Subject: Humanoid robots for our football team

Hello,

Our university team plays in a humanoid robot football league and needs a new robot, five a year. It must have two legs, two arms and a head, and may use only senses that people have. It walks, turns and kicks on artificial turf, falls several times a game, and has to get up by itself.

Upright with its arms down it may be up to 900 mm tall. We carry it on and off the pitch, so please stay under 9 kg with the battery. Each foot must fit within 220 x 120 mm, and we want to know how the weight is spread over it. The ball is 140 mm across and weighs 0.2 kg; the robot lifts it with both hands for a throw-in. It should see a ball at its own toes, and look at least 80° to either side.

Our vision computer goes on board: 115 x 115 x 49 mm, 0.7 kg, 19 V. Our chargers are for 14.8 V packs. Please plan for a mean draw of 152 W in play, computer included, and for a full game of two ten-minute halves on one pack. We change packs at the touchline, by hand, and the computer must not restart.

A small prototype machine shop will make the parts, and students will assemble them. The shop can't lay up composites, and its printers don't run soft plastics. Everything in one robot, bought and made, should cost no more than 15,000 euros. Broken limbs are repaired between games, so a limb should come off with ordinary keys.

Could you send us a design?

Kind regards,
Team lead

# The design

**What a game asks of the joints**

I calculate with 8 kg, a weight of 78 N. The hardest steady cases are those on one leg. In a walking crouch, with the thigh at 17° and the shin at 27°, the knee stands 170 x sin 27° = 77 mm ahead of the ankle. With the weight over the ankle, the knee holds 78 x 0.077 = 6.0 N m. Balancing on the heel, 95 mm behind the ankle, takes 78 x 0.095 = 7.4 N m at the ankle. Falls load everything else.

**Twenty servos in three sizes**

Each leg gets six joints. Without hip yaw the robot could turn only by scrubbing its feet. Each arm gets three and the neck two. Smart servos with gears, encoder and driver in one case suit five robots a year better than motors and reducers of our own.

- **Ankles and hips:** the MX-106 stalls at 10 N m. The cheaper MX-64 stalls at 7.3, below the 7.4 at the heel. Ankle roll needs 78 x 0.057 = 4.4 N m at the outer studs, and hip roll 78 x 0.055 = 4.3 when the robot stands upright on one leg. Bowing level, an upper body of about 4.5 kg, centred 200 mm out, asks 4.4 N m of each hip pitch servo. Yaw needs less, but shares the type for spares.
- **Knees:** the XH540 stalls at 11.7 N m.
- **Arms and neck:** here the MX-64 is enough, and the price aim favours it. Half a ball at 330 mm and an arm of about 0.45 kg take 1.0 N m at the shoulder, against 1.5 that it can hold for long. Elbow and neck need less.

**Hip and ankle as one block**

Pitch and roll servos could be stacked, but each stack adds at least a case width, 40 mm. Two per leg would take the robot from 784 to 864 mm and leave little below the limit. Instead the roll servo sits behind the pitch servo so that their axes cross. The same block, turned over, serves as the ankle.

A fork spans each block, driven by a horn at one end and carried by a ball-bearing idler at the other. Its cheeks are open-ended, so a finished leg slides in. The horn side is screwed first; a shim of 0.1 to 1 mm then fills the gap at the idler, so no screw bends the fork.

The hip fork is 3 mm aluminium 5052, which takes the bends. At stall its 34 mm web twists with 3 x 10,000 / (34 x 3²) = 98 MPa, close to the roughly 110 at which it yields in shear. The ankle fork is 2 mm thick; four screws near its bends hold it flat on the foot plate, but the free 12 mm beside the driven cheek would see 3 x 10,000 / (40 x 2²) = 188 MPa. Both forks need thicker sheet before release, and the ankle fork's strength at stall is to be tested.

Standing weight would press on the yaw servo's output. A 30 x 47 needle thrust bearing between pelvis deck and fork takes it instead.

**A knee that folds and gets help**

The knee servo leans 40° forward of the thigh's line, which makes room for the shin behind. The joint itself turns 165°. A torsion spring outside the knee helps to straighten it: 206,000 x 2.2⁴ / (64 x 26 x 7) gives 0.41 N m per radian. That is modest, but it works without current.

**Feet that weigh the robot**

Each foot stands on four turned cleats, each under its own bar load cell. A 40 kg cell bears five times the robot's weight. The plate is notched round the cleats so that load reaches it only through the cells. The foot sits 14 mm outward of the ankle: centred, the two feet would be 6 mm apart, and now they are 34. The printed toe box carries a kicking ramp and covers the cells' board.

**Arms and head that give in a fall**

Both shoulder rolls and the neck tilt drive through a polyurethane element, so a blow twists rubber before it reaches the gears. I estimate 12° of twist at stall, to be tested. The shop can't print soft plastic, so elements and bumpers are milled from plate.

The bumpers stand 43 mm beyond the torso's front and back edges; the computer stands out 6.5 mm. The shoulder roll axes are 231 mm apart. With both arms 10° inward the gap between the 21 mm hands is about 95 mm, so they can close on the ball.

**A torso round the computer and the pack**

The computer lies flat between two side plates 142 mm apart. A closed shell would protect better, but it traps heat and hides screws. Four decks join the sides. The sides carry the shoulder servos, and three of the decks those of the hips and neck. The 128 mm pack lies across the torso and slides out through the left side, where its plug is in reach.

Pack and bench supply each feed through a fuse and an ideal diode. With the bench lead plugged in first, the pack can be changed while the computer runs.

**Making five sets**

Five sets pay for no moulds. Decks, sides and foot plates are milled from 6061. Limb plates would be lighter in carbon laminate, which the shop can't lay up, so they are 7075, 3 mm in the legs and 2 in the arms. Hip, ankle and shoulder forks are laser-cut and bent. The limbs' cross-pieces, covers, hands and the head fork are printed in PETG. Steel sleeves carry the screw load where a print sits in a drive joint.

**Cables**

Each leg has two supply-and-data trunks and each arm one. A hip trunk bears 3 x 1.26 = 3.8 A for long, behind an 8 A fuse. Every leg servo hangs on its own spliced drop, so its small plug carries no other servo's current. Loops are tied on both sides of each joint, so that plugs don't flex.

**Assembly and repair**

The torso is built from the pelvis up. Legs and arms are finished on the bench, slid into their forks, screwed and plugged in. A limb comes off the same way with hexagon keys, once its cable ties are cut and its servos unplugged.

**Check against the brief**

- **Height, 900 mm:** met; 784 to the head guard, about 793 over the camera's cable.
- **Mass, 9 kg:** the budget is 7.5 kg and my estimate with aluminium limbs 7.9; to be weighed.
- **Foot, 220 x 120 mm:** met; 198 x 104 over the cleats. Weight spread: met, with four cells.
- **Senses:** met; camera, inertial sensors and load cells.
- **View:** met; 90° to each side and 85° down.
- **Computer and 14.8 V:** met; 115 mm between sides 142 mm apart, and 3.7 A from a 19 V, 4 A converter on the 14.8 V pack.
- **152 W:** 10.25 A x 14.8 V = 152 W; to be tested.
- **Two halves:** 80% of 4.5 Ah lasts 21 minutes; to be tested, with almost no margin. A pack worn by a tenth lasts only 19, so it must be larger.
- **Pack change:** open. The bench lead must be plugged in first and the left arm lifted out of the pack's way; can you supply 14.8 V at the touchline? The switchover is to be tested.
- **Throw-in:** torque suffices; grip to be tested. Bowed level on straight legs, the hands end 51 + 339 + 22 - 330 = 82 mm up, above the ball's middle at 70, so a lower, balanced bow has to be worked out.
- **Walking, kicking, falling and getting up:** to be tested. A stretched arm pushes with only 7.3 / 0.33 = 22 N, so it must rise with bent elbows.
- **Limb repair:** missed; hexagon keys do for the screws, but cable ties must be cut and replaced. Before release, screwed cable clamps must take the place of every tie that is cut to free a limb, so that the same keys open them. Where their screws can hold, and their room beside the moving joints, have to be worked out; the model doesn't have these clamps.
- **15,000 euros:** not costed; the parts list has to be priced before release. Smaller servos in arms and neck, shared blocks and the absence of moulds serve it.

Some weak spots stay open. Standing crouched on both legs can ask 3.0 N m of each knee; the spring gives about 0.4, and the servo holds 2.3 for long, so the robot should straighten up when it waits. Walking in that crouch also averages 3.0, so a straighter gait or a stiffer spring must be worked out. In a squat the hip and ankle blocks meet at about 140° of knee bend, and software must stop there. Most of the leg's tilting moment still passes through the yaw servo's shaft, whose bearings have to be checked for it before release. No joint has a brake, so the robot sinks when servo power is cut. Its folding knees can then crush fingers, and a safe hold for a helper is missed. Before release the upper torso must get a carrying strap, by which a helper bears the 78 N before anyone switches off or touches a standing robot's legs, as a blown fuse cuts the power unannounced. How the strap is fastened, and its room beside the turning head, the arms and the cables of both, have to be worked out; the model doesn't have the strap. The camera's cable is a wear part.

design.py (build123d, millimetres) builds the pieces and their assembly, and ends with product, the parts list, where each made piece names the folder of its shop programs. Its other words: bodies: what moves as one, the first standing still; joins: how the copies of a body hold; joints: a tree, each at 0 in the pose drawn; springs: their two ends; order: each copy with the way it comes from, and how far; show: about six seconds of the product at work; yearly: how many are made in a year; spec: the ratings, loads, sizes and flows of such a product; drives: what moves each axis; tools: tool points with their payload; balances: it walks, flies, swims or balances; harnesses: wires and cables with their ends, holds and runs, cut to length. Part 1 of 3:

FILE: design.py
"""Wolfgang-OP soccer humanoid: twenty servos in an open frame of plates, forks and printed spacers.

In every link's frame x points to the robot's left, y to its back and z up.
"""
import math
from contextlib import contextmanager

from build123d import *


# Axes
ROLL_SERVO_Y = 44
SHIM = 0.5  # at the roll idlers and the yaw bearings; each is picked at fitting from 0.1 to 1, and none lies under a horn screw
HIP_X, HIP_DROP, HIP_FORWARD = 55, 43, (ROLL_SERVO_Y - SHIM) / 2
THIGH, SHIN, ANKLE_HEIGHT = 169, 170, 51
SHOULDER_Z, SHOULDER_OUT, UPPER_ARM, FOREARM = 200, 39, 144, 186
PAN_Y, TILT_FORWARD, TILT_UP = 10, 36, 24.5

LEAN, SPLAY, THIGH_SLOPE, SHIN_SLOPE, NOD = 3, 4.3, 17, 27, 0
ARM_POSE = {"left": (170, 23, 8), "right": (172, 13, 0)}

# Holes; threads are drawn at their major diameter
M25, M25_CLEAR, M25_HEAD, M3, M3_CLEAR, M3_HEAD = 2.5, 2.7, 5, 3, 3.2, 6
PILOT, PILOT_DEPTH = 2.3, 9  # for 2.9 thread-forming screws
INSERTS, END_THREAD = {M25: (3.5, 4), M3: (4, 5)}, 8.5  # diameter and length by thread
CLAMP_D, CLAMP_L, CLAMP_HOLE, WASHER, WASHER_SEAT = 4.5, 4, 4.7, (6, 0.5), 6.4  # sleeves, set in epoxy, and washers in printed pieces
TIE_HOLE, TIE_PITCH, TIE_SLOT = 3.2, 8, (3.2, 1.6)
MOUNT_L, MOUNT_W, MOUNT_T = 6.5, 5.5, 1  # screw-on tie mount
CORNER = 2.5  # inside corners, for a 4 mm cutter

# Dynamixel horn and idler face: eight M2.5 on a 22 circle round an 8 hub
HORN_D, HORN_T, HORN_CIRCLE, HORN_GAP = 28, 3.6, 22, 0.4
HUB_D, HUB_H, HUB_CLEAR, LEAD_IN = 8, 2, 8.2, 0.5
SHAFT_D, SHAFT_L = 10, 12
BEARING_BORE, BEARING_D, BEARING_W = 6, 10, 3  # MR106
CORE_HALF, TAB_HALF, TAB_HOLE, TAIL_HOLE, TAB_PITCH, TAB_T, HEAD_END = 14.5, 20.1, 17.3, 11, 22, 5, 13
WAIST_HALF, CORE_PLAY = 17.8, 0.2
SOCKET, SOCKET_X, WELL, RJ45 = (12.8, 4.3, 5), 9, (15, 11), (11.9, 6.9, 13)
X, Y, Z = Vector(1, 0, 0), Vector(0, 1, 0), Vector(0, 0, 1)


class Case:
    """A Dynamixel MX case: the output is +z, the tail -y, and heights count from the middle."""

    def __init__(self, thickness, length, first_hole):
        self.face = thickness / 2
        self.tab = self.face - 2.5
        self.horn = self.face + 3
        self.tail = length - HEAD_END
        self.core_end = self.tail - 6
        self.rows = (-first_hole, -first_hole - TAB_PITCH)
        self.middle = -first_hole - TAB_PITCH / 2
        self.tail_row = 2.8 - self.tail
        self.side_holes = [(s * TAB_HOLE, y) for y in self.rows for s in (-1, 1)]
        self.tail_holes = [(s * TAIL_HOLE, self.tail_row) for s in (-1, 1)]
        self.holes = self.side_holes + self.tail_holes
        self.socket_y = 11 - self.core_end
        self.ports = [((s * SOCKET_X, self.socket_y, 0), s * X, Y) for s in (1, -1)]  # a bus socket in each flank: mouth, way out, row of pins


MX106, MX64 = Case(46, 65.1, 8), Case(41, 61.1, 4)
XH_HALF, XH_FACE, XH_HEAD, XH_TAIL = 16.75, 22, 13.75, 44.75  # XH540 case
XH_HORN, XH_HORN_D = 24.5, 26  # faces of its HN13-N101 horn and HN13-I101 idler
XH_FACE_HOLES = [(-13.5, -41), (13.5, -41)]
XH_TAIL_X, XH_TAIL_Z, XH_FLANK_Y, XH_FLANK_Z = 10, 12, (-7, -39), 6
XH_CHANNEL_Y, XH_CHANNEL_Z = -21, -14
XH_PORTS = [((s * 9, XH_CHANNEL_Y, XH_CHANNEL_Z), -Z, Y) for s in (1, -1)]  # both bus sockets lie in a channel across its back

# Torso; z = 0 is the face of the hip yaw horns
SIDE_X, SIDE_T, FRONT, BACK, DECK_T = 71, 3, -54, 62, 5
PELVIS_Z = MX106.horn - MX106.tab - DECK_T
BATTERY_DECK_Z = MX106.horn + MX106.tab
BOARD_DECK_Z, TOP_DECK_Z = 86, 225
DECK_LEVELS = (PELVIS_Z, BATTERY_DECK_Z, BOARD_DECK_Z, TOP_DECK_Z)
DECK_SCREWS, EDGE_THREAD = (-50, 32, 57), 7.5
SHOULDER_X = SIDE_X + MX64.horn - MX64.tab
PAN_Z = TOP_DECK_Z + MX64.horn - MX64.tab
THRUST_BORE, THRUST_D, NEEDLE_D, RACE_T = 30, 47, 2, 1  # AXK 3047 between two AS 3047 washers
HIP_FORK_Z = PELVIS_Z - NEEDLE_D - 2 * RACE_T - SHIM
YAW_HUB_H, YAW_HUB_RIM = -HIP_FORK_Z, 1
BUMPER_Z, BUMPER_HALF, BUMPER_REACH, BUMPER_T, BUMPER_ROOT, BUMPER_TAB = 186, 42, 43, 17, 12, 10
BUMPER_NOSE, BUMPER_SKIN, BUMPER_SCREWS = -8, 2.5, [(5, z) for z in (-33, 0, 33)]
BARREL_D, BARREL_HEAD = 4, (9, 1)  # sleeve nut
PC, PC_H, PC_Y, PC_Z = 115, 49, -3, 130
PC_SCREW_X, CARRIER_Y, CARRIER_T, CARRIER_W, CARRIER_SCREWS = 45, (-38, 48), 5, 12, (131, 139)
PC_PORTS = {"lan": (-40, 14), "usb": (0, 22), "power": (36, 14)}  # on its back
BATTERY, BATTERY_AT, HOLDER_WALL, HOLDER_H = (128, 46, 31), (-3, -22), 2, 21
BAY_HALF, BAY_FLARE, FINGER = BATTERY[1] / 2 + 0.3, 1.2, 22
HOLDER_SCREWS = [(-20, 8), (20, 8)]
LEAD_STEP = (12, 34, 14)  # the corner of the pack's case in which its lead lies
INLET_AT, INLET_FLANGE, INLET_BODY, INLET_MOUTH, INLET_PINS = (53, 25, 74), (34, 16, 2.5), (18.4, 11.2, 11.5), (15.7, 8.4, 8), 7.2  # XT60E-M
INLET_CUP, INLET_HOLES, INLET_FOOT, INLET_SCREW_Y = (4.2, 4), [(-12.5, 0), (12.5, 0)], (25, 5), 16.5
STRAP_W, STRAP_T, STRAP_Z, KEEPER_X = 14, 1, 4, 30
NUMBER_PLATE, NUMBER_Z, TAPE = (92, 80, 1), 59, (80, 5, 2)
CONVERTER, CONVERTER_Y, CONVERTER_EAR = (60, 24, 14), 48, 35
INJECTOR, INJECTOR_AT, INJECTOR_SCREWS = (34, 42, 20), (-52, 40), [(0, -12), (0, 12)]
ARM_TIE, CAMERA_TIE = (58, 26), (-4, 57.5)
SWITCH_AT, SWITCH_CUT = (44, 30), (19.2, 13)

# Boards
BOARD_T, SPACER_H = 1.6, 5
CORE_BOARD, CORE_Y, CORE_HOLES = (116, 78), -11, [(-54, -35), (54, -35), (-34, 15), (34, 15)]
CORE_PORTS = {"battery": ("J1", 47, 22.5), "bench": ("J2", -47, 22.5), "computer": ("J3", 32.5, 31), "switch": ("J4", 20, -2.5), "power key": ("J5", 31, -34),
              "left hip": ("J6", 20.5, 29.5), "left knee": ("J7", 10.5, 29.5), "right hip": ("J8", -20.5, 29.5), "right knee": ("J9", -10.5, 29.5), "left arm": ("J10", 52.5, -1),
              "right arm": ("J11", -52.5, -4.5), "neck": ("J12", -54, -20), "imu": ("J13", -31.7, 36), "left spare": ("J14", 43.5, -35), "right spare": ("J15", -43.5, -35)}
MODULE, MODULE_Y, MODULE_LIFT = (30, 40), -17, 8.5
IMU_BOARD, IMU_HOLES, IMU_Y, HEAD_IMU_Y = (40, 30), [(-16, -11), (16, -11)], -7, 40
FOOT_BOARD, FOOT_BOARD_Y, FOOT_BOARD_HOLES = (64, 36), -54, [(-17, -14), (17, 14), (-17, 14), (17, -14)]

# Legs
FORK_T, ANKLE_FORK_T, BEND_R = 3, 2, {2: 2, 3: 4}  # inside radius by thickness
LEG_PLATE_T, LEG_HALF, PLATE_END = 3, MX106.horn, 15
FORK_SPAN = ROLL_SERVO_Y + 2 * MX106.horn + SHIM
HIP_FORK_W, HIP_FORK_H, ANKLE_FORK_W, ANKLE_FORK_H = 34, HIP_DROP + HIP_FORK_Z, 40, 37
FORK_FEET = [(x, y) for x in (-36, 36) for y in (-14, 14)]
PAIR_T, PAIR_RIB = 2, 3
PIVOT_PAD, TIP_ROOM = 18, 1.6  # the roll idler's screws stand out behind the disc, most with the thinnest shim
KNEE_SET, HOLDER_FROM, HOLDER_TOP, HOLDER_HALF = 40, 32, 7, 19.5  # the knee servo leans forward of the thigh's line
KNEE_SCREWS, KNEE_SPACER_T = [(x, -XH_TAIL - HOLDER_TOP / 2) for x in (-9, 9)], LEG_HALF - XH_HORN
RAIL_T, RAIL_W, WEB_T = 7, 10, 4
LADDER_H, LADDER_AT, LADDER_SLOPE, LADDER_SCREWS = 34, (-27, -84), 12, (-7, 7)
LADDER_PLATE_T, LADDER_CORNERS = LEG_PLATE_T, [(x, y) for x in (-21, 21) for y in (-13, 13)]
BRACE_H, BRACE_AT, BRACE_SCREWS = 18, (-2, -97), (-5, 5)
LATTICE_H, LATTICE_Z, LATTICE_Y, LATTICE_SCREWS = 52, -58, (-22.5, 5.5), (-19, 19)
THIGH_TIES, KNEE_TIE, SHIN_TIES = [(2, -32), (-19, -108)], (-28, -151), [(-8, -32), (-6, -132)]
CAP_TIES = [(x, z) for x in (-13, 13) for z in (-7, 0, 7)]  # slots for the foot cable's tie, either way round
WIRE_D, COIL_R, COIL_PITCH, COILS, SPRING_LEGS, PRELOAD = 2.2, 13, 2.6, 7, (46, 34), 10
DRUM_D, DRUM_L, DRUM_FLANGE, CAP_D, CAP_T, CAP_SPIGOT = 21, 25, 4, 32, 2.6, (11, 3)
DRUM_CIRCLE = 14
COIL_START = DRUM_FLANGE + 1.4
ANCHOR_Z, ANCHOR_L, ANCHOR_H, ANCHOR_SCREWS = -49, 22, 9, [(6, -7), (6, 7)]
BRACKET_T, BRACKET_SCREWS = 4, [(-4.5, -40), (4.5, -40)]

# Feet; x counts from the foot's middle, outward
FOOT_W, FOOT_OUT, TOE, HEEL, FOOT_T = 104, 14, -92, 100, 4
CELL, CELL_X, CELL_FIX, CELL_TIP = (12, 47, 6), 43, (31, 38), 5
CLEAT_Y, CLEAT_D, CLEAT_TIP, CLEAT_CONE, CLEAT_BREAK = (-89, 95), 14, 7, 7, 1
CLEAT_H = ANKLE_HEIGHT - ANKLE_FORK_H
CELL_FREE = 26
BOX_H, BOX_WALL, BOX_CREST, BOX_BACK, BOX_WING, BOX_BEVEL, RAMP_HALF = 26, 2, -66, -31, -14, 8.5, 34
BOX_FLOOR, BOX_SCREWS, WING_SCREW = 4, [(x, -85) for x in (-18, 0, 18)], (37.5, -18)
LUG_X, LUG_H = 34, 7
FOOT_PORT_X, CELL_PORTS = 27, [(x, y) for y in (-12.5, 12.5) for x in (-26, 26)]

# Arms
ARM_PLATE_T, ARM_HALF, ARM_W = 2, MX64.horn, 34
ELASTIC_D, ELASTIC_T, ELASTIC_CIRCLE, ELASTIC_PLAY = 40, 12, 32, 0.5  # it floats on the horn's pins, and so takes up the fork's error
RING_T, RING_BORE, POST, POST_L, POST_SQUEEZE = 2, 24, (5, 6), 10, 0.1
ELASTIC_ROOM = ELASTIC_PLAY + ELASTIC_T + RING_T
SPOKE_SLOT_R, SPOKE_SLOT_W, SPOKE_SLOT_ARC, DRIVE_PIN = 5.5, 3.2, 190, (4.5, 9)
SHOULDER_SPAN, SHOULDER_W = 2 * ARM_HALF + ELASTIC_ROOM, 34
SHOULDER_TIE, UPPER_ARM_TIE = (13, 17.6), (10, -46)
EAR_T, EAR_PLAY, SADDLE_L = 2.5, 0.05, 32
SPACER_Z, SPACER = -66, (22, 20)
SPACER_SCREWS, WEB_CORNERS = [(-7, 0), (7, 0)], [(x, y) for x in (-19, 19) for y in (-6, 6)]
FOREARM_W, HAND_W, KINK_AT, KINK, KINK_R = 42, 66, 53, 4, 4 * ARM_PLATE_T
HAND_AT, HAND_RIM, HAND_FROM = FOREARM - 36, 10, 131
HAND_SCREWS = [(x, s * y) for x, y in ((137, 25), (159, 24), (177, 11.5)) for s in (-1, 1)]
WRIST_AT, WRIST_SCREWS = 86, (-13, 13)
BAND_FROM, BAND_L, BAND_T, BAND_W, BAND_R = 38, 72, 1, 44, 2

# Head; heights from the tilt axis
NECK_WEB, CHEEK_T, BRIDGE_Z, MOUNT_Z, CAMERA_Z = 3, 5, 46, 53, 60
CHEEK_HALF, DRIVEN_HAUNCH, IDLE_HAUNCH = 11, 16, 12
TABLE_HALF, TABLE_FRONT, BRIDGE_BACK = 13, -30, 7
CAMERA, CAMERA_Y, LENS_D, LENS_L = (29, 42, 29), 5, 28, 32
CAMERA_HOLES, CAMERA_FLOOR = [(-10, -7), (10, -7), (0, 17)], 3.8
HEAD_SCREWS = [(x, y) for x in (-8, 8) for y in (-25, 2)]
HEAD_TIE, NECK_TIE, TIE_BAR, TIE_BAR_D = (6.5, 28), (27, 7), (63.5, 85.7), 7  # for cable ties
GUARD_HOLES = [(-24, 64), (24, 64)]
GUARD_HALF, GUARD_T, GUARD_TOP, GUARD_RIB_Z, ROD_D, ROD_BREAK, RODS = 22, 4, 96, 76, 6, 0.3, [(-56, 58), (42, 64)]


# ---------------------------------------------------------------- features

def seat(at, z=Z, x=None):
    return Plane(origin=at, x_dir=x, z_dir=z).location


def ring(d, angles):
    return [(d / 2 * math.cos(math.radians(a)), d / 2 * math.sin(math.radians(a))) for a in angles]


def shifted(points, x, y):
    return [(u + x, v + y) for u, v in points]


def turned(points, angle, x=0, y=0):
    c, s = math.cos(math.radians(angle)), math.sin(math.radians(angle))
    return [(x + u * c - v * s, y + u * s + v * c) for u, v in points]


def both(points):
    """An outline from its half on +x."""
    return points + [(-x, y) for x, y in reversed(points)]


EIGHT, FOUR, CROSS = ring(HORN_CIRCLE, range(0, 360, 45)), ring(HORN_CIRCLE, range(45, 360, 90)), ring(HORN_CIRCLE, range(0, 360, 90))
SEVEN = ring(HORN_CIRCLE, range(135, 450, 45))  # a cheek that is open toward +y
HALF_FOUR = ring(HORN_CIRCLE, (202.5, 247.5, 292.5, 337.5))  # a cheek that ends at the axis
ELASTIC_HOLES = ring(ELASTIC_CIRCLE, range(45, 360, 90))
DRUM_SCREWS = ring(DRUM_CIRCLE, (22.5, 112.5, 202.5, 292.5))  # each between two horn screws
XH_FLANK_HOLES = [(y, s * XH_FLANK_Z) for y in XH_FLANK_Y for s in (1, -1)]
CUT = Mode.SUBTRACT


def shape(points, r=0, mode=Mode.ADD):
    """A polygon with round corners, in the open sketch."""
    with BuildSketch(mode=Mode.PRIVATE) as outline:
        Polygon(*points, align=None)
        if r:
            fillet(outline.vertices(), r)
    add(outline.sketch, mode=mode)


def panel(x0, x1, y0, y1, r=0, mode=Mode.ADD):
    shape([(x0, y0), (x1, y0), (x1, y1), (x0, y1)], r, mode)


def window(x0, x1, y0, y1):
    panel(x0, x1, y0, y1, CORNER, CUT)


def braced_window(x0, x1, y0, y1, bar=3):
    """Two triangles with a diagonal bar from (x0, y0) to (x1, y1) between them."""
    dx, dy = math.copysign(bar, x1 - x0), math.copysign(bar, y1 - y0)
    shape([(x0 + dx, y0), (x1, y0), (x1, y1 - dy)], CORNER, CUT)
    shape([(x0, y0 + dy), (x1 - dx, y1), (x0, y1)], CORNER, CUT)


def discs(points, d, mode=Mode.ADD):
    with Locations(*points):
        Circle(d / 2, mode=mode)


def holes(points, d):
    discs(points, d, CUT)


def block(x0, x1, y0, y1, z0, z1, mode=Mode.ADD):
    with Locations(((x0 + x1) / 2, (y0 + y1) / 2, (z0 + z1) / 2)):
        Box(abs(x1 - x0), abs(y1 - y0), abs(z1 - z0), mode=mode)


def boss(d, z0, z1, mode=Mode.ADD):
    with Locations((0, 0, (z0 + z1) / 2)):
        Cylinder(d / 2, abs(z1 - z0), mode=mode)


def drill(face, points, d, depth):
    """Holes that go into a face, against its normal."""
    with Locations(*[face * Pos(x, y, -depth / 2) for x, y in points]):
        Cylinder(d / 2, depth, mode=CUT)


def recess(face, points, width, height, depth):
    with Locations(*[face * Pos(x, y, -depth / 2) for x, y in points]):
        Box(width, height, depth, mode=CUT)


def prism(sketch, z0, z1, plane=Plane.XY, mode=Mode.ADD):
    extrude(plane.offset(z0) * sketch.sketch, amount=z1 - z0, dir=plane.z_dir, mode=mode)


def lathe(points):
    with BuildSketch(Plane.XZ, mode=Mode.PRIVATE) as profile:
        Polygon(*points, align=None)
    revolve(profile.sketch, Axis.Z)


def hex_socket(across, top, depth):
    with BuildSketch(mode=Mode.PRIVATE) as key:
        RegularPolygon(across / 2, 6, major_radius=False)
    prism(key, top - depth, top, mode=CUT)


def sketch():
    return BuildSketch(mode=Mode.PRIVATE)


def top(z):
    return Pos(0, 0, z)


def under(z):
    """The face that looks down at height z; its points are (x, -y)."""
    return seat((0, 0, z), -Z, X)


def flank(x):
    """The face that looks outward at x; its points are (y, z) on the left and (-y, z) on the right."""
    s = math.copysign(1, x)
    return seat((x, 0, 0), s * X, s * Y)


def flipped(points, sx=1, sy=1):
    return [(sx * x, sy * y) for x, y in points]


def horn_holes(x, y, pattern=EIGHT):
    holes([(x, y)], HUB_CLEAR)
    holes(shifted(pattern, x, y), M25_CLEAR)


def servo_window(case, angle, x, y, mode=CUT):
    """The opening for a servo's raised core and horn."""
    half = CORE_HALF + CORE_PLAY
    shape(turned(both([(half, -case.core_end - CORE_PLAY), (half, half)]), angle, x, y), CORNER, mode)


def insert_seats(face, points, thread):
    d, length = INSERTS[thread]
    drill(face, points, d, length + 1)


# ---------------------------------------------------------------- bought units

def sockets(ports):
    for at, out, row in ports:
        recess(seat(at, out, row), [(0, 0)], *SOCKET)


def seams(outline, levels):
    """The joints between a case's middle and its covers."""
    with sketch() as groove:
        add(outline.sketch)
        offset(amount=-0.3, mode=CUT)
    for z in levels:
        prism(groove, z - 0.2, z + 0.2, mode=CUT)


def case_screws(face, points):
    """Cross-head screws, sunk in a cover."""
    drill(face, points, 4.2, 1.4)
    with Locations(*[face * Pos(x, y, -0.8) for x, y in points]):
        Cylinder(1.7, 1.2)
    for size in ((2.2, 0.6), (0.6, 2.2)):
        recess(face, points, *size, 1)


def output_seats(horn, d=HORN_D):
    """The horn's recess and shaft bore on +z, the idler's recess, boss and M3 hole on -z."""
    floor = horn - HORN_T - HORN_GAP
    for s in (1, -1):
        boss(d + 0.8, s * floor, s * horn, CUT)
    boss(SHAFT_D + 0.06, floor - SHAFT_L, floor, CUT)
    boss(7.5, -floor, BEARING_W - horn)
    drill(under(BEARING_W - horn), [(0, 0)], M3, 6)


def make_mx_case(case, plain=()):
    """plain: the tab holes whose nuts are left out."""
    with BuildPart() as part:
        with sketch() as core:
            panel(-CORE_HALF, CORE_HALF, -case.core_end, HEAD_END, 3)
        prism(core, -case.face, case.face)
        seams(core, (case.tab - 8, 8 - case.tab))
        with sketch() as tabs:
            shape(both([(12.5, -case.tail), (CORE_HALF, 2 - case.tail), (CORE_HALF, 9 - case.tail), (TAB_HALF, 16 - case.tail), (TAB_HALF, 6), (CORE_HALF, HEAD_END)]))
        for s in (1, -1):
            prism(tabs, s * (case.tab - TAB_T), s * case.tab)
        with sketch() as waist:
            shape(both([(CORE_HALF, 3 - case.core_end), (WAIST_HALF, 6 - case.core_end), (WAIST_HALF, 7), (CORE_HALF, 10)]))
        prism(waist, 11 - case.tab, case.tab - 11)
        output_seats(case.horn)
        for face, way in ((top(case.tab), 1), (under(-case.tab), -1)):
            drill(face, flipped(case.holes, 1, way), M25, TAB_T)
            if plain:
                drill(face, flipped(plain, 1, way), M25_CLEAR, TAB_T)
        end = seat((0, -case.core_end, 0), -Y, X)
        recess(end, [(x, z) for x in (-9, 9) for z in (-8, 8)] + [(x, z) for x in (-3, 3) for z in (-8, -5.5, -3)], 4, 1.2, 1.5)  # vents
        drill(end, [(0, 4)], 9, 0.8)  # the motor's end
        recess(seat((0, HEAD_END, 0), Y, X), [(0, 0)], 21, 8, 0.3)  # serial number field
        case_screws(under(-case.face), [(x, case.core_end - 3.5) for x in (-11, 0, 11)])
        for s in (1, -1):
            recess(flank(s * CORE_HALF), [(s * (case.socket_y + y), case.tab - z) for y in (2, 5, 8) for z in (6.5, 9.5)], 2, 1.8, 1)  # vents
            recess(flank(s * WAIST_HALF), [(s * -7, 0)], 22, 2 * case.tab - 25, 0.3)  # label field
            block(s * SOCKET_X, s * TAB_HALF, -case.tail, case.socket_y + WELL[0] / 2, -WELL[1] / 2, WELL[1] / 2, CUT)
        sockets(case.ports)
    return part.part


def make_knee_servo():
    with BuildPart() as part:
        with sketch() as body:
            panel(-XH_HALF, XH_HALF, -XH_TAIL, XH_HEAD, 3)
        prism(body, -XH_FACE, XH_FACE)
        seams(body, (-9, 9))
        output_seats(XH_HORN, XH_HORN_D)
        drill(top(XH_FACE), XH_FACE_HOLES, M25, 6)
        drill(under(-XH_FACE), flipped(XH_FACE_HOLES, 1, -1), M25, 6)
        drill(seat((0, -XH_TAIL, 0), -Y, X), [(a * XH_TAIL_X, b * XH_TAIL_Z) for a in (-1, 1) for b in (-1, 1)], M25, 4)
        for s in (1, -1):
            drill(flank(s * XH_HALF), flipped(XH_FLANK_HOLES, s), M25, 4)
        recess(under(-XH_FACE), [(0, -XH_CHANNEL_Y)], 2 * XH_HALF, WELL[0], XH_FACE + XH_CHANNEL_Z)
        sockets(XH_PORTS)
    return part.part


def make_horn(d=HORN_D):
    """Output shaft and horn; the origin is on the horn's face."""
    with BuildPart() as part:
        end = -HORN_T - HORN_GAP - SHAFT_L
        lathe([(0, end), (SHAFT_D / 2, end), (SHAFT_D / 2, -HORN_T), (d / 2, -HORN_T), (d / 2, -LEAD_IN), (d / 2 - LEAD_IN, 0),
               (HUB_D / 2, 0), (HUB_D / 2, HUB_H - 0.4), (HUB_D / 2 - 0.4, HUB_H), (0, HUB_H)])
        drill(top(0), EIGHT, M25, HORN_T)
        hex_socket(2.5, HUB_H, 1.5)
    return part.part


def make_idler_disc(d=HORN_D):
    with BuildPart() as part:
        boss(d, -HORN_T, 0)
        chamfer(part.edges().group_by(Axis.Z)[-1], LEAD_IN)
        boss(BEARING_D, -BEARING_W, 0, CUT)
        boss(BEARING_D - 1, -HORN_T, 0, CUT)
        drill(top(0), EIGHT, M25, HORN_T)
    return part.part


def make_idler_cap():
    with BuildPart() as part:
        lathe([(0, -7), (M3 / 2, -7), (M3 / 2, -BEARING_W), (BEARING_BORE / 2, -BEARING_W), (BEARING_BORE / 2, 0), (3.8, 0), (3.8, 1.6), (3.4, 2), (0, 2)])
        hex_socket(2.5, 2, 1.8)
    return part.part


def make_sleeve(bore, d, height):
    with BuildPart() as part:
        boss(d, 0, height)
        boss(bore, 0, height, CUT)
    return part.part


def make_screw(standard, d, length):
    """ISO 4762 cap head, ISO 7380 button head, or a thread-forming pan head."""
    r = d / 2
    head, high, crown, key = {("ISO4762", M25): (4.5, 2.5, 4.1, 2), ("ISO4762", M3): (5.5, 3, 5, 2.5), ("ISO7380", M25): (4.7, 1.4, 2.4, 1.5),
                              ("ISO7380", M3): (5.7, 1.65, 3, 2), ("TAPPING", 2.9): (5.5, 2.4, 3.6, 2)}[standard, d]
    point, lead = (1.1, 2.3) if standard == "TAPPING" else (0.3, 0.3)
    rim = {"ISO4762": 0.9, "ISO7380": 0.25, "TAPPING": 0.55}[standard] * high
    with BuildPart() as part:
        lathe([(0, -length), (r - point, -length), (r, lead - length), (r, 0), (head / 2, 0), (head / 2, rim), (crown / 2, high), (0, high)])
        hex_socket(key, high, 0.55 * high)
    return part.part


def make_insert(thread):
    d, length = INSERTS[thread]
    with BuildPart() as part:
        boss(d, -length, 0)
        boss(thread, -length, 0, CUT)
    return part.part


def make_washer_screw(length):
    """A cap screw with a captive washer; the origin is under the washer."""
    d, t = WASHER
    with BuildPart() as part:
        with Locations((0, 0, t)):
            add(make_screw("ISO4762", M25, length))
        boss(d, 0, t)
    return part.part


def make_sleeve_nut():
    """The origin is under its flat head."""
    with BuildPart() as part:
        boss(BARREL_HEAD[0], 0, BARREL_HEAD[1])
        boss(BARREL_D, -BUMPER_ROOT, 0)
        drill(under(-BUMPER_ROOT), [(0, 0)], M3, END_THREAD)
        hex_socket(2, BARREL_HEAD[1], 2)
    return part.part


def make_computer():
    with BuildPart() as part:
        with sketch() as plan:
            RectangleRounded(PC, PC, 5)
        prism(plan, 0, PC_H)
        chamfer(part.edges().group_by(Axis.Z)[-1], 1)
        front, back = seat((0, -PC / 2, 0), -Y, X), seat((0, PC / 2, 0), Y, -X)
        recess(front, [(0, 32)], PC - 10, 0.8, 0.5)  # seams
        recess(front, [(-27, 17)], 0.8, 30, 0.5)
        recess(front, [(8, 26)], 13, 5.5, 9)  # USB
        recess(front, [(-10, 26)], 9, 3.2, 7)
        recess(front, [(-36, 26)], 12, 1.5, 6)  # card slot
        recess(front, [(44, 40)], 12, 6, 0.5)  # power key
        drill(front, [(28, 26)], 4, 8)
        drill(front, [(42, 26), (28, 19)], 3, 0.5)  # infrared window and disk lamp
        for s in (1, -1):
            recess(flank(s * PC / 2), [(0, z) for z in range(12, 37, 6)], 70, 2, 1)  # vents
        recess(back, flipped([PC_PORTS["lan"]], -1), *RJ45)
        recess(back, flipped([PC_PORTS["usb"]], -1), 13, 5.5, 12)
        drill(back, flipped([PC_PORTS["power"]], -1), 6, 9.5)
        drill(under(0), [(s * PC_SCREW_X, PC_Y - y) for s in (1, -1) for y in CARRIER_Y], M3, 6)
    return part.part


def make_battery():
    with BuildPart() as part:
        Box(*BATTERY, align=(Align.CENTER, Align.CENTER, Align.MIN))
        fillet(part.edges().filter_by(Axis.X), 3)
        with Locations((BATTERY[0] / 2, BATTERY[1] / 2, BATTERY[2])):
            Box(*LEAD_STEP, align=Align.MAX, mode=CUT)
    return part.part


def make_battery_socket():
    """An XT60 for a panel; its mouth is z = 0."""
    with BuildPart() as part:
        with sketch() as flange:
            RectangleRounded(*INLET_FLANGE[:2], 4)
            holes(INLET_HOLES, M3_CLEAR)
        prism(flange, -INLET_FLANGE[2], 0)
        Box(*INLET_BODY, align=(Align.CENTER, Align.CENTER, Align.MAX))
        recess(top(0), [(0, 0)], *INLET_MOUTH)
        with sketch() as pins:
            discs(both([(INLET_PINS / 2, 0)]), INLET_CUP[0])
        prism(pins, -INLET_BODY[2] - INLET_CUP[1], -0.5)
    return part.part


def make_battery_strap():
    x, y = BATTERY[0] / 2, BAY_HALF + HOLDER_WALL
    with BuildPart() as part:
        with sketch() as loop:
            panel(-x - HOLDER_WALL - STRAP_T, x + STRAP_T, -y - STRAP_T, y + STRAP_T, STRAP_T)
            panel(-x - HOLDER_WALL, x, -y, y, mode=CUT)
        prism(loop, 0, STRAP_W)
    return part.part


def make_tape():
    with BuildPart() as part:
        Box(*TAPE, align=(Align.CENTER, Align.CENTER, Align.MIN))
    return part.part


def make_tie_mount():
    """A screw hole at the origin, and an eye toward +x."""
    with BuildPart() as part:
        with sketch() as plate:
            SlotCenterPoint((MOUNT_L / 2, 0), (0, 0), MOUNT_W)
            holes([(0, 0)], M25_CLEAR)
            holes([(MOUNT_L, 0)], TIE_HOLE)
        prism(plate, 0, MOUNT_T)
    return part.part


def make_converter():
    with BuildPart() as part:
        Box(*CONVERTER, align=(Align.CENTER, Align.CENTER, Align.MIN))
        with sketch() as ears:
            SlotCenterToCenter(2 * CONVERTER_EAR, 9)
            holes([(-CONVERTER_EAR, 0), (CONVERTER_EAR, 0)], M3_CLEAR)
        prism(ears, 0, 3)
        recess(top(CONVERTER[2]), [(x, 0) for x in range(-15, 16, 5)], 2, CONVERTER[1], 2)  # cooling ribs
    return part.part


def make_injector():
    with BuildPart() as part:
        Box(*INJECTOR, align=(Align.CENTER, Align.CENTER, Align.MIN))
        recess(seat((0, INJECTOR[1] / 2, 0), Y, -X), [(-8, 12), (8, 12)], *RJ45)
        recess(flank(INJECTOR[0] / 2), [(9, 12)], 7.7, 6.1, 5.5)
        drill(under(0), INJECTOR_SCREWS, M3, 6)
    return part.part


def make_serial_module():
    """FT4232H Mini Module on its two double-row headers."""
    w, l = MODULE
    with BuildPart() as part:
        block(-w / 2, w / 2, -l / 2, l / 2, MODULE_LIFT, MODULE_LIFT + BOARD_T)
        for s in (1, -1):
            block(s * 8.9, s * 14, -16.5, 16.5, 0, MODULE_LIFT)
        block(-5, 5, -10, 0, MODULE_LIFT, MODULE_LIFT + 3)
        block(-4, 4, l / 2 - 9, l / 2, MODULE_LIFT, MODULE_LIFT + 5.6)
        recess(seat((0, l / 2, 0), Y, -X), [(0, MODULE_LIFT + 3.6)], 7, 3, 6)
    return part.part


def make_switch():
    with BuildPart() as part:
        block(-9.5, 9.5, -6.35, 6.35, -11, 0)
        block(-10.5, 10.5, -7.5, 7.5, 0, 2)
        with sketch() as rocker:
            shape([(-8.3, 2), (8.3, 2), (8.3, 5), (-8.3, 3)])
        prism(rocker, -5, 5, Plane.XZ)
        for s in (1, -1):
            block(s * 3.1, s * 3.9, -2.4, 2.4, -17.1, -11)
    return part.part


def make_load_cell():
    """The origin is under the cleat's hole, and the fixed end lies toward +y."""
    w, l, h = CELL
    with BuildPart() as part:
        block(-w / 2, w / 2, -CELL_TIP, l - CELL_TIP, 0, h)
        drill(flank(w / 2), [(13, h / 2), (19, h / 2)], 4.4, w)
        recess(flank(w / 2), [(16, h / 2)], 6, 2, w)
        drill(top(h), [(0, y) for y in (0, *CELL_FIX)], M3_CLEAR, h)
    return part.part


def make_camera():
    w, l, h = CAMERA
    with BuildPart() as part:
        block(-w / 2, w / 2, CAMERA_Y - l / 2, CAMERA_Y + l / 2, 0, h)
        chamfer(part.edges().filter_by(Axis.Y), 1)
        drill(seat((0, CAMERA_Y - l / 2, 0), -Y, X), [(0, h / 2)], 25.4, 5)  # C-mount
        recess(seat((0, CAMERA_Y + l / 2, 0), Y, -X), [(0, h / 2)], *RJ45)
        drill(under(0), flipped(CAMERA_HOLES, 1, -1), M3, 5)
    return part.part


def make_lens():
    r = LENS_D / 2
    with BuildPart() as part:
        lathe([(0, -4), (12.7, -4), (12.7, 0), (r, 0), (r, 9), (r - 1, 9), (r - 1, 12), (r, 12), (r, 20), (r - 1, 20), (r - 1, 23), (r, 23),
               (r, LENS_L - 0.6), (r - 0.6, LENS_L), (r - 2, LENS_L), (r - 2, LENS_L - 1.5), (r - 4, LENS_L - 1.5), (7, LENS_L - 4), (4, LENS_L - 2.6), (0, LENS_L - 2)])
    return part.part


# ---------------------------------------------------------------- torso

YAW_SCREWS = [(HIP_X - TAB_HOLE, MX106.rows[1]), (HIP_X + TAB_HOLE, MX106.rows[1]), (HIP_X - TAIL_HOLE, MX106.tail_row)]
YAW_TOP_SCREWS = [(HIP_X - TAB_HOLE, y) for y in MX106.rows] + YAW_SCREWS[2:]
SHOULDER_SCREWS = turned(MX64.holes, -90, 0, SHOULDER_Z)
PELVIS_IMU_HOLES = turned(IMU_HOLES, -90, 0, IMU_Y)
SIDE_SCREWS = [(y, z + DECK_T / 2) for z in DECK_LEVELS for y in DECK_SCREWS]
BUMPER_HOLES = {-1: [(FRONT - y, BUMPER_Z + z) for y, z in BUMPER_SCREWS], 1: [(BACK + y, BUMPER_Z + z) for y, z in BUMPER_SCREWS]}
INLET_SCREWS = shifted(INLET_HOLES, INLET_AT[0], INLET_AT[1] + INLET_SCREW_Y)
CARRIER_HOLES = [(y, z) for y in CARRIER_Y for z in CARRIER_SCREWS]


def make_torso_side():
    """Drawn in (y, z)."""
    high, low = TOP_DECK_Z + DECK_T, BUMPER_Z - BUMPER_HALF
    with BuildPart() as part:
        with sketch() as plate:
            shape([(FRONT, PELVIS_Z), (-45, PELVIS_Z), (-45, 47), (27, 47), (27, PELVIS_Z), (BACK, PELVIS_Z), (BACK, low - 6), (BACK + BUMPER_TAB, low + 2),
                   (BACK + BUMPER_TAB, high - 6), (BACK, high), (FRONT, high), (FRONT - BUMPER_TAB, high - 6), (FRONT - BUMPER_TAB, low + 2), (FRONT, low - 6)], CORNER)
            window(-46, 27, 52.5, 85.8)  # two fingers pull the battery's plug here, and the battery slides out
            braced_window(33, 55, 85, 53)
            for z0, z1 in ((92, 126), (144, 177)):
                window(-47, -16, z0, z1)
                braced_window(-11, 20, z1, z0)
                braced_window(25, 55, z1, z0)
            window(22, 55, 183, 222)
            servo_window(MX64, -90, 0, SHOULDER_Z)
            with Locations(SWITCH_AT):
                Rectangle(*SWITCH_CUT, mode=CUT)  # rocker switch cut-out, with corner reliefs
            holes([(SWITCH_AT[0] + a * (SWITCH_CUT[0] / 2 - 1.4), SWITCH_AT[1] + b * (SWITCH_CUT[1] / 2 - 1.4)) for a in (-1, 1) for b in (-1, 1)], 4.4)
            holes(SIDE_SCREWS + SHOULDER_SCREWS, M25_CLEAR)
            holes(BUMPER_HOLES[1] + BUMPER_HOLES[-1] + CARRIER_HOLES, M3_CLEAR)
        prism(plate, 0, SIDE_T)
    return part.part


def deck(plan):
    prism(plan, 0, DECK_T)
    for s in (1, -1):
        drill(flank(s * SIDE_X), [(s * y, DECK_T / 2) for y in DECK_SCREWS], M25, EDGE_THREAD)


def head_pockets(points, axis, z0, z1):
    """Pockets for screw heads, each open to the window of the servo whose axis is nearest."""
    with sketch() as pockets:
        for x, y in points:
            off = x - math.copysign(axis, x)
            dx, dy = (-math.copysign(3, off), 0) if abs(off) > CORE_HALF else (0, 3)
            SlotCenterPoint((x + dx / 2, y + dy / 2), (x, y), M25_HEAD)
    prism(pockets, z0, z1, mode=CUT)


def make_pelvis_deck():
    lug = HIP_X + THRUST_D / 2 + 2
    with BuildPart() as part:
        with sketch() as plan:
            shape(both([(SIDE_X, FRONT), (SIDE_X, -41), (lug - 4, -35), (lug, -10), (lug, 10), (SIDE_X, 24), (SIDE_X, BACK)]), 2)
            for s in (1, -1):
                window(s * 42, s * 60, 31, 55)
            window(-28, 28, -48, -28)  # the knee cables leave here
            window(-28, 28, 35, 55)
            window(-4, 26, -22, 29)
            holes(both([(HIP_X, 0)]), THRUST_BORE + 0.4)
            holes(both(YAW_SCREWS), M25_CLEAR)
            holes(PELVIS_IMU_HOLES, M25)
            holes(both([(CONVERTER_EAR, CONVERTER_Y)]), M3)
        deck(plan)
        with sketch() as covers:  # the floor under each servo's cover is the thrust bearing's unbroken seat
            for s in (1, -1):
                servo_window(MX106, 0, s * HIP_X, 0, Mode.ADD)
        prism(covers, MX106.horn - MX106.face - CORE_PLAY - PELVIS_Z, DECK_T, mode=CUT)
    return part.part


def make_yaw_hub():
    """Joins horn and hip fork, and centres both races, the needles and the shim; the horn's face is z = 0."""
    with BuildPart() as part:
        boss(THRUST_BORE - 0.2, -YAW_HUB_RIM, YAW_HUB_H)
        boss(HORN_D + 0.1, -YAW_HUB_RIM, 0, CUT)
        boss(HUB_D, YAW_HUB_H, YAW_HUB_H + HUB_H)
        drill(top(YAW_HUB_H), EIGHT, M25_CLEAR, YAW_HUB_H)
        drill(under(0), [(0, 0)], HUB_CLEAR, HUB_H + 0.1)
    return part.part


def make_bearing_shim():
    """Takes up the thrust bearing's play, between its lower race and the hip fork."""
    with BuildPart() as part:
        with sketch() as plate:
            Circle(THRUST_D / 2)
            holes([(0, 0)], THRUST_BORE + 0.2)
        prism(plate, 0, SHIM)
    return part.part


def make_battery_deck():
    notch = HIP_X - CORE_HALF - CORE_PLAY
    tail = -MX106.core_end - CORE_PLAY
    with BuildPart() as part:
        with sketch() as plan:
            shape(both([(SIDE_X, FRONT), (SIDE_X, tail), (notch, tail), (notch, 14), (SIDE_X, 14), (SIDE_X, BACK)]), 2.2)
            braced_window(-31, 31, -47, 2)
            window(-33, 33, 14, 56)  # cable way
            window(46, 60, 20, 56)
            for s in (1, -1):
                window(s * 35.5, s * 41, 15.5, 27)  # the hip trunk's tie passes here
            holes(both(YAW_TOP_SCREWS), M25_CLEAR)
            holes(HOLDER_SCREWS + INLET_SCREWS, M3)
            holes(shifted(INJECTOR_SCREWS, *INJECTOR_AT), M3_CLEAR)
        deck(plan)
        head_pockets(both(YAW_TOP_SCREWS), HIP_X, 2, DECK_T)
    return part.part


def make_board_deck():
    with BuildPart() as part:
        with sketch() as plan:
            panel(-SIDE_X, SIDE_X, FRONT, BACK, 2)
            for s in (1, -1):
                shape([(s * x, y) for x, y in ((3, -48), (46, -48), (54, -40), (64, -40), (64, -1), (3, -1))], CORNER, CUT)
                window(s * 3, s * 64, 9, 24)
            window(-60, 60, 29, 57)  # cable way
            holes(shifted(CORE_HOLES, 0, CORE_Y), M25)
        deck(plan)
    return part.part


def make_top_deck():
    with BuildPart() as part:
        with sketch() as plan:
            panel(-SIDE_X, SIDE_X, FRONT, BACK, 2)
            servo_window(MX64, 0, 0, PAN_Y)
            for s in (1, -1):
                braced_window(s * 24, s * 62, -47, 22)  # a finger reaches the shoulder servo's upper socket
                window(s * 26, s * 60, 30, 56)  # arm cables
            window(-21, 21, 30, 53)  # neck cable
            holes(shifted(MX64.holes, 0, PAN_Y), M25_CLEAR)
            tie_holes([*both([ARM_TIE]), CAMERA_TIE])
        deck(plan)
        head_pockets(shifted(MX64.holes, 0, PAN_Y), 0, 2, DECK_T)
    return part.part


def bumper(side):
    """A hollow wedge with a skin on its inner side; x points away from the torso, and y up."""
    # Milled from 95 A TPU plate, as the printer takes no TPU, so its outer side is open
    with BuildPart() as part:
        with sketch() as outline:
            shape([(0, -BUMPER_HALF), (14, -BUMPER_HALF), (BUMPER_REACH, BUMPER_NOSE - 7), (BUMPER_REACH, BUMPER_NOSE + 7), (8, BUMPER_HALF), (0, BUMPER_HALF)], 4)
            holes(BUMPER_SCREWS, BARREL_D)
        prism(outline, 0, BUMPER_T)
        with sketch() as hollow:
            shape([(14, -31), (BUMPER_REACH - 7, BUMPER_NOSE - 4), (BUMPER_REACH - 7, BUMPER_NOSE + 5), (14, 25)], 3.5)
        prism(hollow, BUMPER_SKIN, BUMPER_T, mode=CUT)
        block(0, BUMPER_TAB + 0.3, -BUMPER_HALF, BUMPER_HALF, BUMPER_ROOT, BUMPER_T, CUT)
        block(0, BUMPER_REACH, 18, 28, BUMPER_ROOT, BUMPER_T, CUT)  # the slot in its upper face
        if side < 0:
            mirror(about=Plane.XZ, mode=Mode.REPLACE)
    return part.part


def make_bumper():
    """Front right and rear left."""
    return bumper(1)


def make_mirrored_bumper():
    return bumper(-1)


def make_computer_carrier():
    """A beam between the torso's sides; the computer lies on z = 0."""
    with BuildPart() as part:
        with sketch() as beam:
            shape(both([(SIDE_X, -CARRIER_T), (SIDE_X, 14), (SIDE_X - 10, 14), (SIDE_X - 10, 3), (SIDE_X - 13, 0)]))
        prism(beam, -CARRIER_W / 2, CARRIER_W / 2, Plane.XZ)
        drill(top(0), both([(PC_SCREW_X, 0)]), M3_CLEAR + 0.2, CARRIER_T)
        for s in (1, -1):
            drill(flank(s * SIDE_X), [(0, z - PC_Z) for z in CARRIER_SCREWS], PILOT, 8)
    return part.part


def make_battery_holder():
    """A channel that opens toward the left side's window."""
    x, y, outer = BATTERY[0] / 2, BAY_HALF, BAY_HALF + HOLDER_WALL
    feet, sill = shifted(HOLDER_SCREWS, -BATTERY_AT[0], -BATTERY_AT[1]), SIDE_X - 0.5 - BATTERY_AT[0]
    with BuildPart() as part:
        block(-x - HOLDER_WALL, x, -outer, outer, 0, HOLDER_H)
        with sketch() as ramp:
            shape([(x, 0), (sill, 0), (sill, HOLDER_WALL - BAY_FLARE), (x, HOLDER_WALL)])
        prism(ramp, -outer, outer, Plane.XZ)
        with sketch() as lugs:
            for u, v in feet:
                panel(u - 6, u + 6, y - 3, v + 5, 3)
            holes(feet, M3_CLEAR + 0.2)
        prism(lugs, 0, 3)
        for u, v in both([(KEEPER_X, 1), (KEEPER_X, -1)]):  # the strap stays in these keepers when it is opened
            block(u - 3, u + 3, v * outer, v * (outer + 3), 0, HOLDER_H)
            block(u - 3, u + 3, v * outer, v * (outer + STRAP_T + 0.4), STRAP_Z - 0.3, STRAP_Z + STRAP_W + 0.3, CUT)
        with sketch() as bay:
            half = [(-x, y), (x - 8, y), (x, y + BAY_FLARE)]
            shape(flipped(half, 1, -1) + half[::-1])
            panel(-x - HOLDER_WALL, 0, -FINGER / 2, FINGER / 2)  # a finger pushes the pack out from the right
        prism(bay, HOLDER_WALL, HOLDER_H, mode=CUT)
        block(x - 20, x, 0, outer, STRAP_Z + STRAP_W, HOLDER_H, CUT)  # the pack's lead passes here
        drill(top(HOLDER_WALL), shifted(both(YAW_TOP_SCREWS[:2]), -BATTERY_AT[0], -BATTERY_AT[1]), 7, HOLDER_WALL)  # a key reaches the yaw servos' screws
    return part.part

def make_socket_bracket():
    """Stands on the battery deck and holds the battery's socket inside the cage; the origin lies under the socket's mouth."""
    half, front, back = INLET_FLANGE[0] / 2, INLET_FLANGE[2], INLET_BODY[2]
    middle = INLET_AT[2] - BATTERY_DECK_Z - DECK_T
    crest = middle + INLET_FLANGE[1] / 2
    with BuildPart() as part:
        with sketch() as section:
            shape([(front, 0), (INLET_FOOT[0], 0), INLET_FOOT, (back, INLET_FOOT[1]), (back, crest), (front, crest)])
            fillet(section.vertices().sort_by_distance((back, INLET_FOOT[1]))[0], 1.5)
        prism(section, -half, half, Plane.YZ)
        face = seat((0, front, middle), -Y, X)
        recess(face, [(0, 0)], INLET_BODY[0] + 0.5, INLET_BODY[1] + 0.5, back - front)
        drill(face, INLET_HOLES, PILOT, back - front)
        drill(top(INLET_FOOT[1]), shifted(INLET_HOLES, 0, INLET_SCREW_Y), M3_CLEAR + 0.2, INLET_FOOT[1])
    return part.part


def make_number_plate():
    with BuildPart() as part:
        with sketch() as plate:
            RectangleRounded(*NUMBER_PLATE[:2], 2)
        prism(plate, 0, NUMBER_PLATE[2])
    return part.part


# ---------------------------------------------------------------- forks

def fork(span, width, t, web, cheeks):
    """A sheet U: the web lies on z = 0, and the cheeks, drawn in (y, z), stand at +x and -x."""
    r = BEND_R[t]
    prism(web, 0, t)
    for s, cheek in zip((1, -1), cheeks):
        centre = s * (span / 2 - r)
        with sketch() as bend:
            discs([(centre, r + t)], 2 * (r + t))
            holes([(centre, r + t)], 2 * r)
            panel(centre, centre + s * (r + t), 0, r + t, mode=Mode.INTERSECT)
        prism(bend, -width / 2, width / 2, Plane.XZ)
        prism(cheek, s * span / 2, s * (span / 2 + t), Plane.YZ)


def open_cheek(width, t, axis):
    """A cheek that slides over the horn's hub."""
    root, end, slot = BEND_R[t] + t, HORN_D / 2 + 0.5, HUB_CLEAR / 2
    with sketch() as cheek:
        shape(both([(width / 2, root), (width / 2, root + 3 * t), (end, axis - 2), (end, axis + 6), (end - 5, axis + 12)]))
        shape(both([(slot, axis), (slot, axis + 10.5), (slot + 1.5, axis + 12)]), mode=CUT)
        horn_holes(0, axis, SEVEN)
    return cheek


def make_hip_fork():
    with BuildPart() as part:
        with sketch() as web:
            Rectangle(FORK_SPAN - 2 * BEND_R[FORK_T], HIP_FORK_W)
            Circle(THRUST_D / 2)  # the thrust race lies here
            horn_holes(0, 0)
        fork(FORK_SPAN, HIP_FORK_W, FORK_T, web, [open_cheek(HIP_FORK_W, FORK_T, HIP_FORK_H)] * 2)
    return part.part


def make_ankle_fork():
    with BuildPart() as part:
        with sketch() as web:
            Rectangle(FORK_SPAN - 2 * BEND_R[ANKLE_FORK_T], ANKLE_FORK_W)
            holes(FORK_FEET, M3_CLEAR + 0.2)
        fork(FORK_SPAN, ANKLE_FORK_W, ANKLE_FORK_T, web, [open_cheek(ANKLE_FORK_W, ANKLE_FORK_T, ANKLE_FORK_H)] * 2)
    return part.part


def make_horn_shim():
    """Slides in round the idler's cap once the fork is screwed to the horn."""
    with BuildPart() as part:
        with sketch() as plate:
            Circle(HORN_D / 2)
            horn_holes(0, 0, SEVEN)
            panel(-HUB_CLEAR / 2, HUB_CLEAR / 2, 0, HORN_D, mode=CUT)
        prism(plate, 0, SHIM)
    return part.part


def make_shoulder_fork():
    half, root = SHOULDER_W / 2, BEND_R[FORK_T] + FORK_T
    with BuildPart() as part:
        with sketch() as web:
            Rectangle(SHOULDER_SPAN - 2 * BEND_R[FORK_T], SHOULDER_W)
            horn_holes(0, 0)
        with sketch() as driven:
            panel(-half, half, root, SHOULDER_OUT)
            discs([(0, SHOULDER_OUT)], ELASTIC_D + 2)
            holes(shifted(ELASTIC_HOLES, 0, SHOULDER_OUT), M25_CLEAR)
            holes([(0, SHOULDER_OUT)], HUB_CLEAR)
            holes(both(shifted([(0, -3), (0, 3)], *SHOULDER_TIE)), TIE_HOLE)
        with sketch() as idle:
            shape(both([(half, root), (HORN_D / 2, root + 6), (HORN_D / 2, SHOULDER_OUT)]))
            horn_holes(0, SHOULDER_OUT, HALF_FOUR)
        fork(SHOULDER_SPAN, SHOULDER_W, FORK_T, web, [driven, idle])
    return part.part


# ---------------------------------------------------------------- legs

PAIR_BACK = ROLL_SERVO_Y + MX106.tab


def make_pairing_plate():
    """Joins pitch and roll servo; x runs backward from the pitch axis, and z inward from the outer face."""
    half, rows = TAB_PITCH / 2 + 4, (-TAB_PITCH / 2, TAB_PITCH / 2)
    outer = MX106.tab + PAIR_T
    with BuildPart() as part:
        with sketch() as plate:
            panel(CORE_HALF + CORE_PLAY, PAIR_BACK + PAIR_RIB, -half, half)
            window(27, 55, -4, 4)
            for s in (1, -1):
                window(ROLL_SERVO_Y - 7, ROLL_SERVO_Y + 7, s * 9, s * 2 * half)  # the roll servo's plug passes here
            holes([(TAB_HOLE, y) for y in rows], M25_CLEAR)
        prism(plate, 0, PAIR_T)
        block(PAIR_BACK, PAIR_BACK + PAIR_RIB, -half, half, 0, outer - CORE_HALF - CORE_PLAY)
        drill(flank(PAIR_BACK + PAIR_RIB), [(y, outer - TAB_HOLE) for y in rows], M25_CLEAR, PAIR_RIB)
    return part.part


def make_roll_pivot():
    """A U between the pitch servo's tabs that carries the roll idler; z counts forward from the pitch axis."""
    half, floor = MX106.tab - TAB_T - EAR_PLAY, MX106.horn - HORN_T - HORN_GAP
    inner = MX106.tab - 11 + CORE_PLAY
    with BuildPart() as part:
        with sketch() as plan:
            shape(both([(inner, -13), (inner, -22), (half, -22), (half, 6)]), 2.2)
        prism(plan, CORE_HALF, floor)
        with sketch() as relief:
            add(plan.sketch)
            holes([(0, 0)], PIVOT_PAD)
        prism(relief, floor - TIP_ROOM, floor, mode=CUT)
        block(-inner, inner, -23, 7, CORE_HALF, WAIST_HALF + CORE_PLAY, CUT)
        boss(7.5, floor, MX106.horn - BEARING_W)
        drill(top(MX106.horn), [(0, 0)], M3, 10)
        for s in (1, -1):
            drill(flank(s * half), [(s * MX106.rows[0], TAB_HOLE)], M25, half - inner)
    return part.part


def on_knee_servo(points):
    """Points of the knee servo's face in the thigh's (y, z)."""
    return turned(points, 180 + KNEE_SET, 0, -THIGH)


LADDER_HOLES = turned([(0, v) for v in LADDER_SCREWS], -LADDER_SLOPE, *LADDER_AT)
BRACE_HOLES = turned([(0, v) for v in BRACE_SCREWS], -LADDER_SLOPE, *BRACE_AT)
LATTICE_HOLES = [(y, LATTICE_Z + v) for y in LATTICE_Y for v in LATTICE_SCREWS]
ANCHOR_HOLES = shifted(ANCHOR_SCREWS, -COIL_R, ANCHOR_Z)


def tie_holes(places):
    holes([(y + s * TIE_PITCH / 2, z) for y, z in places for s in (1, -1)], TIE_HOLE)


def make_thigh_plate():
    """Drawn in (y, z) from the hip."""
    with BuildPart() as part:
        with sketch() as plate:
            shape([(-PLATE_END, 0), (-45, -142), (-30, -160), (-6, -137), (22, -22), (14, 5)], 4)
            Circle(PLATE_END + 1)
            horn_holes(0, 0)
            holes(on_knee_servo(XH_FACE_HOLES + BRACKET_SCREWS), M25_CLEAR)
            holes(on_knee_servo(KNEE_SCREWS) + LADDER_HOLES + BRACE_HOLES, M3_CLEAR)
            tie_holes(THIGH_TIES)
            holes([KNEE_TIE], TIE_HOLE)
        prism(plate, 0, LEG_PLATE_T)
    return part.part


def make_shin_plate():
    """Drawn in (y, z) from the knee; its back is hollow so that it folds against the thigh."""
    with BuildPart() as part:
        with sketch() as plate:
            shape([(-13, 6), (-27, -28), (-27, -88), (-14.5, -SHIN - 2), (14, -SHIN + 4), (10, -SHIN + 30), (10, -22), (14, -4)], 4)
            discs([(0, 0), (0, -SHIN)], 2 * PLATE_END)
            horn_holes(0, 0)
            horn_holes(0, -SHIN)
            holes(LATTICE_HOLES, M3_CLEAR)
            holes(ANCHOR_HOLES + DRUM_SCREWS, M25)
            tie_holes(SHIN_TIES)
        prism(plate, 0, LEG_PLATE_T)
    return part.part


def make_knee_spacer():
    """Fills the gap between the knee's horn or idler and the shin plates, which the ankle servo holds further apart."""
    with BuildPart() as part:
        with sketch() as plate:
            Circle(HORN_D / 2)
            horn_holes(0, 0)
            holes(DRUM_SCREWS, M25_CLEAR)  # for the tips of the drum's screws
        prism(plate, 0, KNEE_SPACER_T)
    return part.part


def leg_spacer(web, height, screws):
    """A web between two rails that take the plates' screws; the outer face is z = 0."""
    prism(web, 0, WEB_T)
    for s in (1, -1):
        block(s * (LEG_HALF - RAIL_W), s * LEG_HALF, -height / 2, height / 2, 0, RAIL_T)
    prism(web, 0, RAIL_T, mode=Mode.INTERSECT)
    for s in (1, -1):
        drill(flank(s * LEG_HALF), [(v, RAIL_T / 2) for v in screws], PILOT, 7.2)


def make_thigh_ladder():
    with BuildPart() as part:
        with sketch() as web:
            Rectangle(2 * LEG_HALF, LADDER_H)
            RectangleRounded(2 * (LEG_HALF - RAIL_W), LADDER_H - 10, 1, mode=CUT)
            holes(LADDER_CORNERS, PILOT)
        leg_spacer(web, LADDER_H, LADDER_SCREWS)
    return part.part


def make_ladder_plate():
    with BuildPart() as part:
        with sketch() as plate:
            RectangleRounded(2 * LEG_HALF - 0.6, LADDER_H, 1)
            for s in (1, -1):
                window(-16, 16, s * 2.5, s * 11)
            holes(LADDER_CORNERS, M3_CLEAR)
        prism(plate, 0, LADDER_PLATE_T)
    return part.part


def make_ankle_cap():
    """A roof on the ankle's pitch servo, in that servo's coordinates."""
    half, end = MX106.tab + 2, -MX106.tail - 0.3
    with BuildPart() as part:
        block(-17, 17, end - 2, -MX106.core_end - 0.3, -half, half)
        block(-17, 17, end, 0, -MX106.tab, MX106.tab, CUT)
        drill(top(half), MX106.tail_holes, M25_CLEAR + 0.2, 2 * half)
        recess(seat((0, end - 2, 0), -Y, X), CAP_TIES, *TIE_SLOT, 2)
    return part.part


def make_thigh_brace():
    with BuildPart() as part:
        with sketch() as web:
            Rectangle(2 * LEG_HALF, BRACE_H)
        leg_spacer(web, BRACE_H, BRACE_SCREWS)
        recess(top(WEB_T), [(0, 0)], 28, 7, 1)
    return part.part


def make_shin_lattice():
    with BuildPart() as part:
        with sketch() as web:
            Rectangle(2 * LEG_HALF, LATTICE_H)
            for s in (1, -1):
                shape([(0, s * 2), (10, s * 12), (0, s * 22), (-10, s * 12)], 1.5, CUT)
                shape([(s * 2, 0), (s * 11, 9), (s * 21, 0), (s * 11, -9)], 1.5, CUT)
        leg_spacer(web, LATTICE_H, LATTICE_SCREWS)
    return part.part


def make_knee_holder():
    """One half of the cap on the knee servo's tail, in the servo's coordinates."""
    end = -XH_TAIL - HOLDER_TOP
    with BuildPart() as part:
        with sketch() as outline:
            shape(both([(HOLDER_HALF - 5, end), (HOLDER_HALF, end + 5), (HOLDER_HALF, -HOLDER_FROM)]), 1)
        prism(outline, 1.5, LEG_HALF)
        with sketch() as pocket:
            panel(-XH_HALF - EAR_PLAY, XH_HALF + EAR_PLAY, -XH_TAIL, 0, 2.8)
        prism(pocket, 0, XH_FACE, mode=CUT)
        drill(top(LEG_HALF), XH_FACE_HOLES, M25_CLEAR, LEG_HALF - XH_FACE)
        drill(top(LEG_HALF), BRACKET_SCREWS, M25, LEG_HALF - XH_FACE)
        drill(top(LEG_HALF), KNEE_SCREWS, M3, PILOT_DEPTH)
        drill(seat((0, end, 0), -Y, X), both([(XH_TAIL_X, XH_TAIL_Z)]), M25_CLEAR, HOLDER_TOP)
        for s in (1, -1):
            drill(flank(s * HOLDER_HALF), [(s * XH_FLANK_Y[1], XH_FLANK_Z)], M25_CLEAR, HOLDER_HALF - XH_HALF)
    return part.part


SPRING_WRAP = 360 * COILS + THIGH_SLOPE + SHIN_SLOPE - KNEE_SET
SPRING_WOUND = THIGH_SLOPE + SHIN_SLOPE + PRELOAD
SPRING_RISE = COIL_PITCH * SPRING_WRAP / 360
SLOT_W = WIRE_D + 0.4


def make_knee_spring(side):
    """A torsion spring about z, from the shin's leg on z = 0 to the thigh's; bending the knee winds it up."""
    first, last = (COIL_R, -SPRING_LEGS[0], 0), (*turned([(COIL_R, SPRING_LEGS[1])], SPRING_WRAP)[0], SPRING_RISE)
    with BuildPart() as part:
        with BuildLine() as path:
            coil = Helix(COIL_PITCH, SPRING_RISE, COIL_R)
            Line(first, coil @ 0)
            Line(coil @ 1, last)
        with BuildSketch(Plane(first, z_dir=Y)):
            Circle(WIRE_D / 2)
        sweep(path=path.wire(), transition=Transition.TRANSFORMED)
        if side > 0:
            mirror(about=Plane.YZ, mode=Mode.REPLACE)
    return part.part


def make_left_knee_spring():
    return make_knee_spring(1)


def make_right_knee_spring():
    return make_knee_spring(-1)
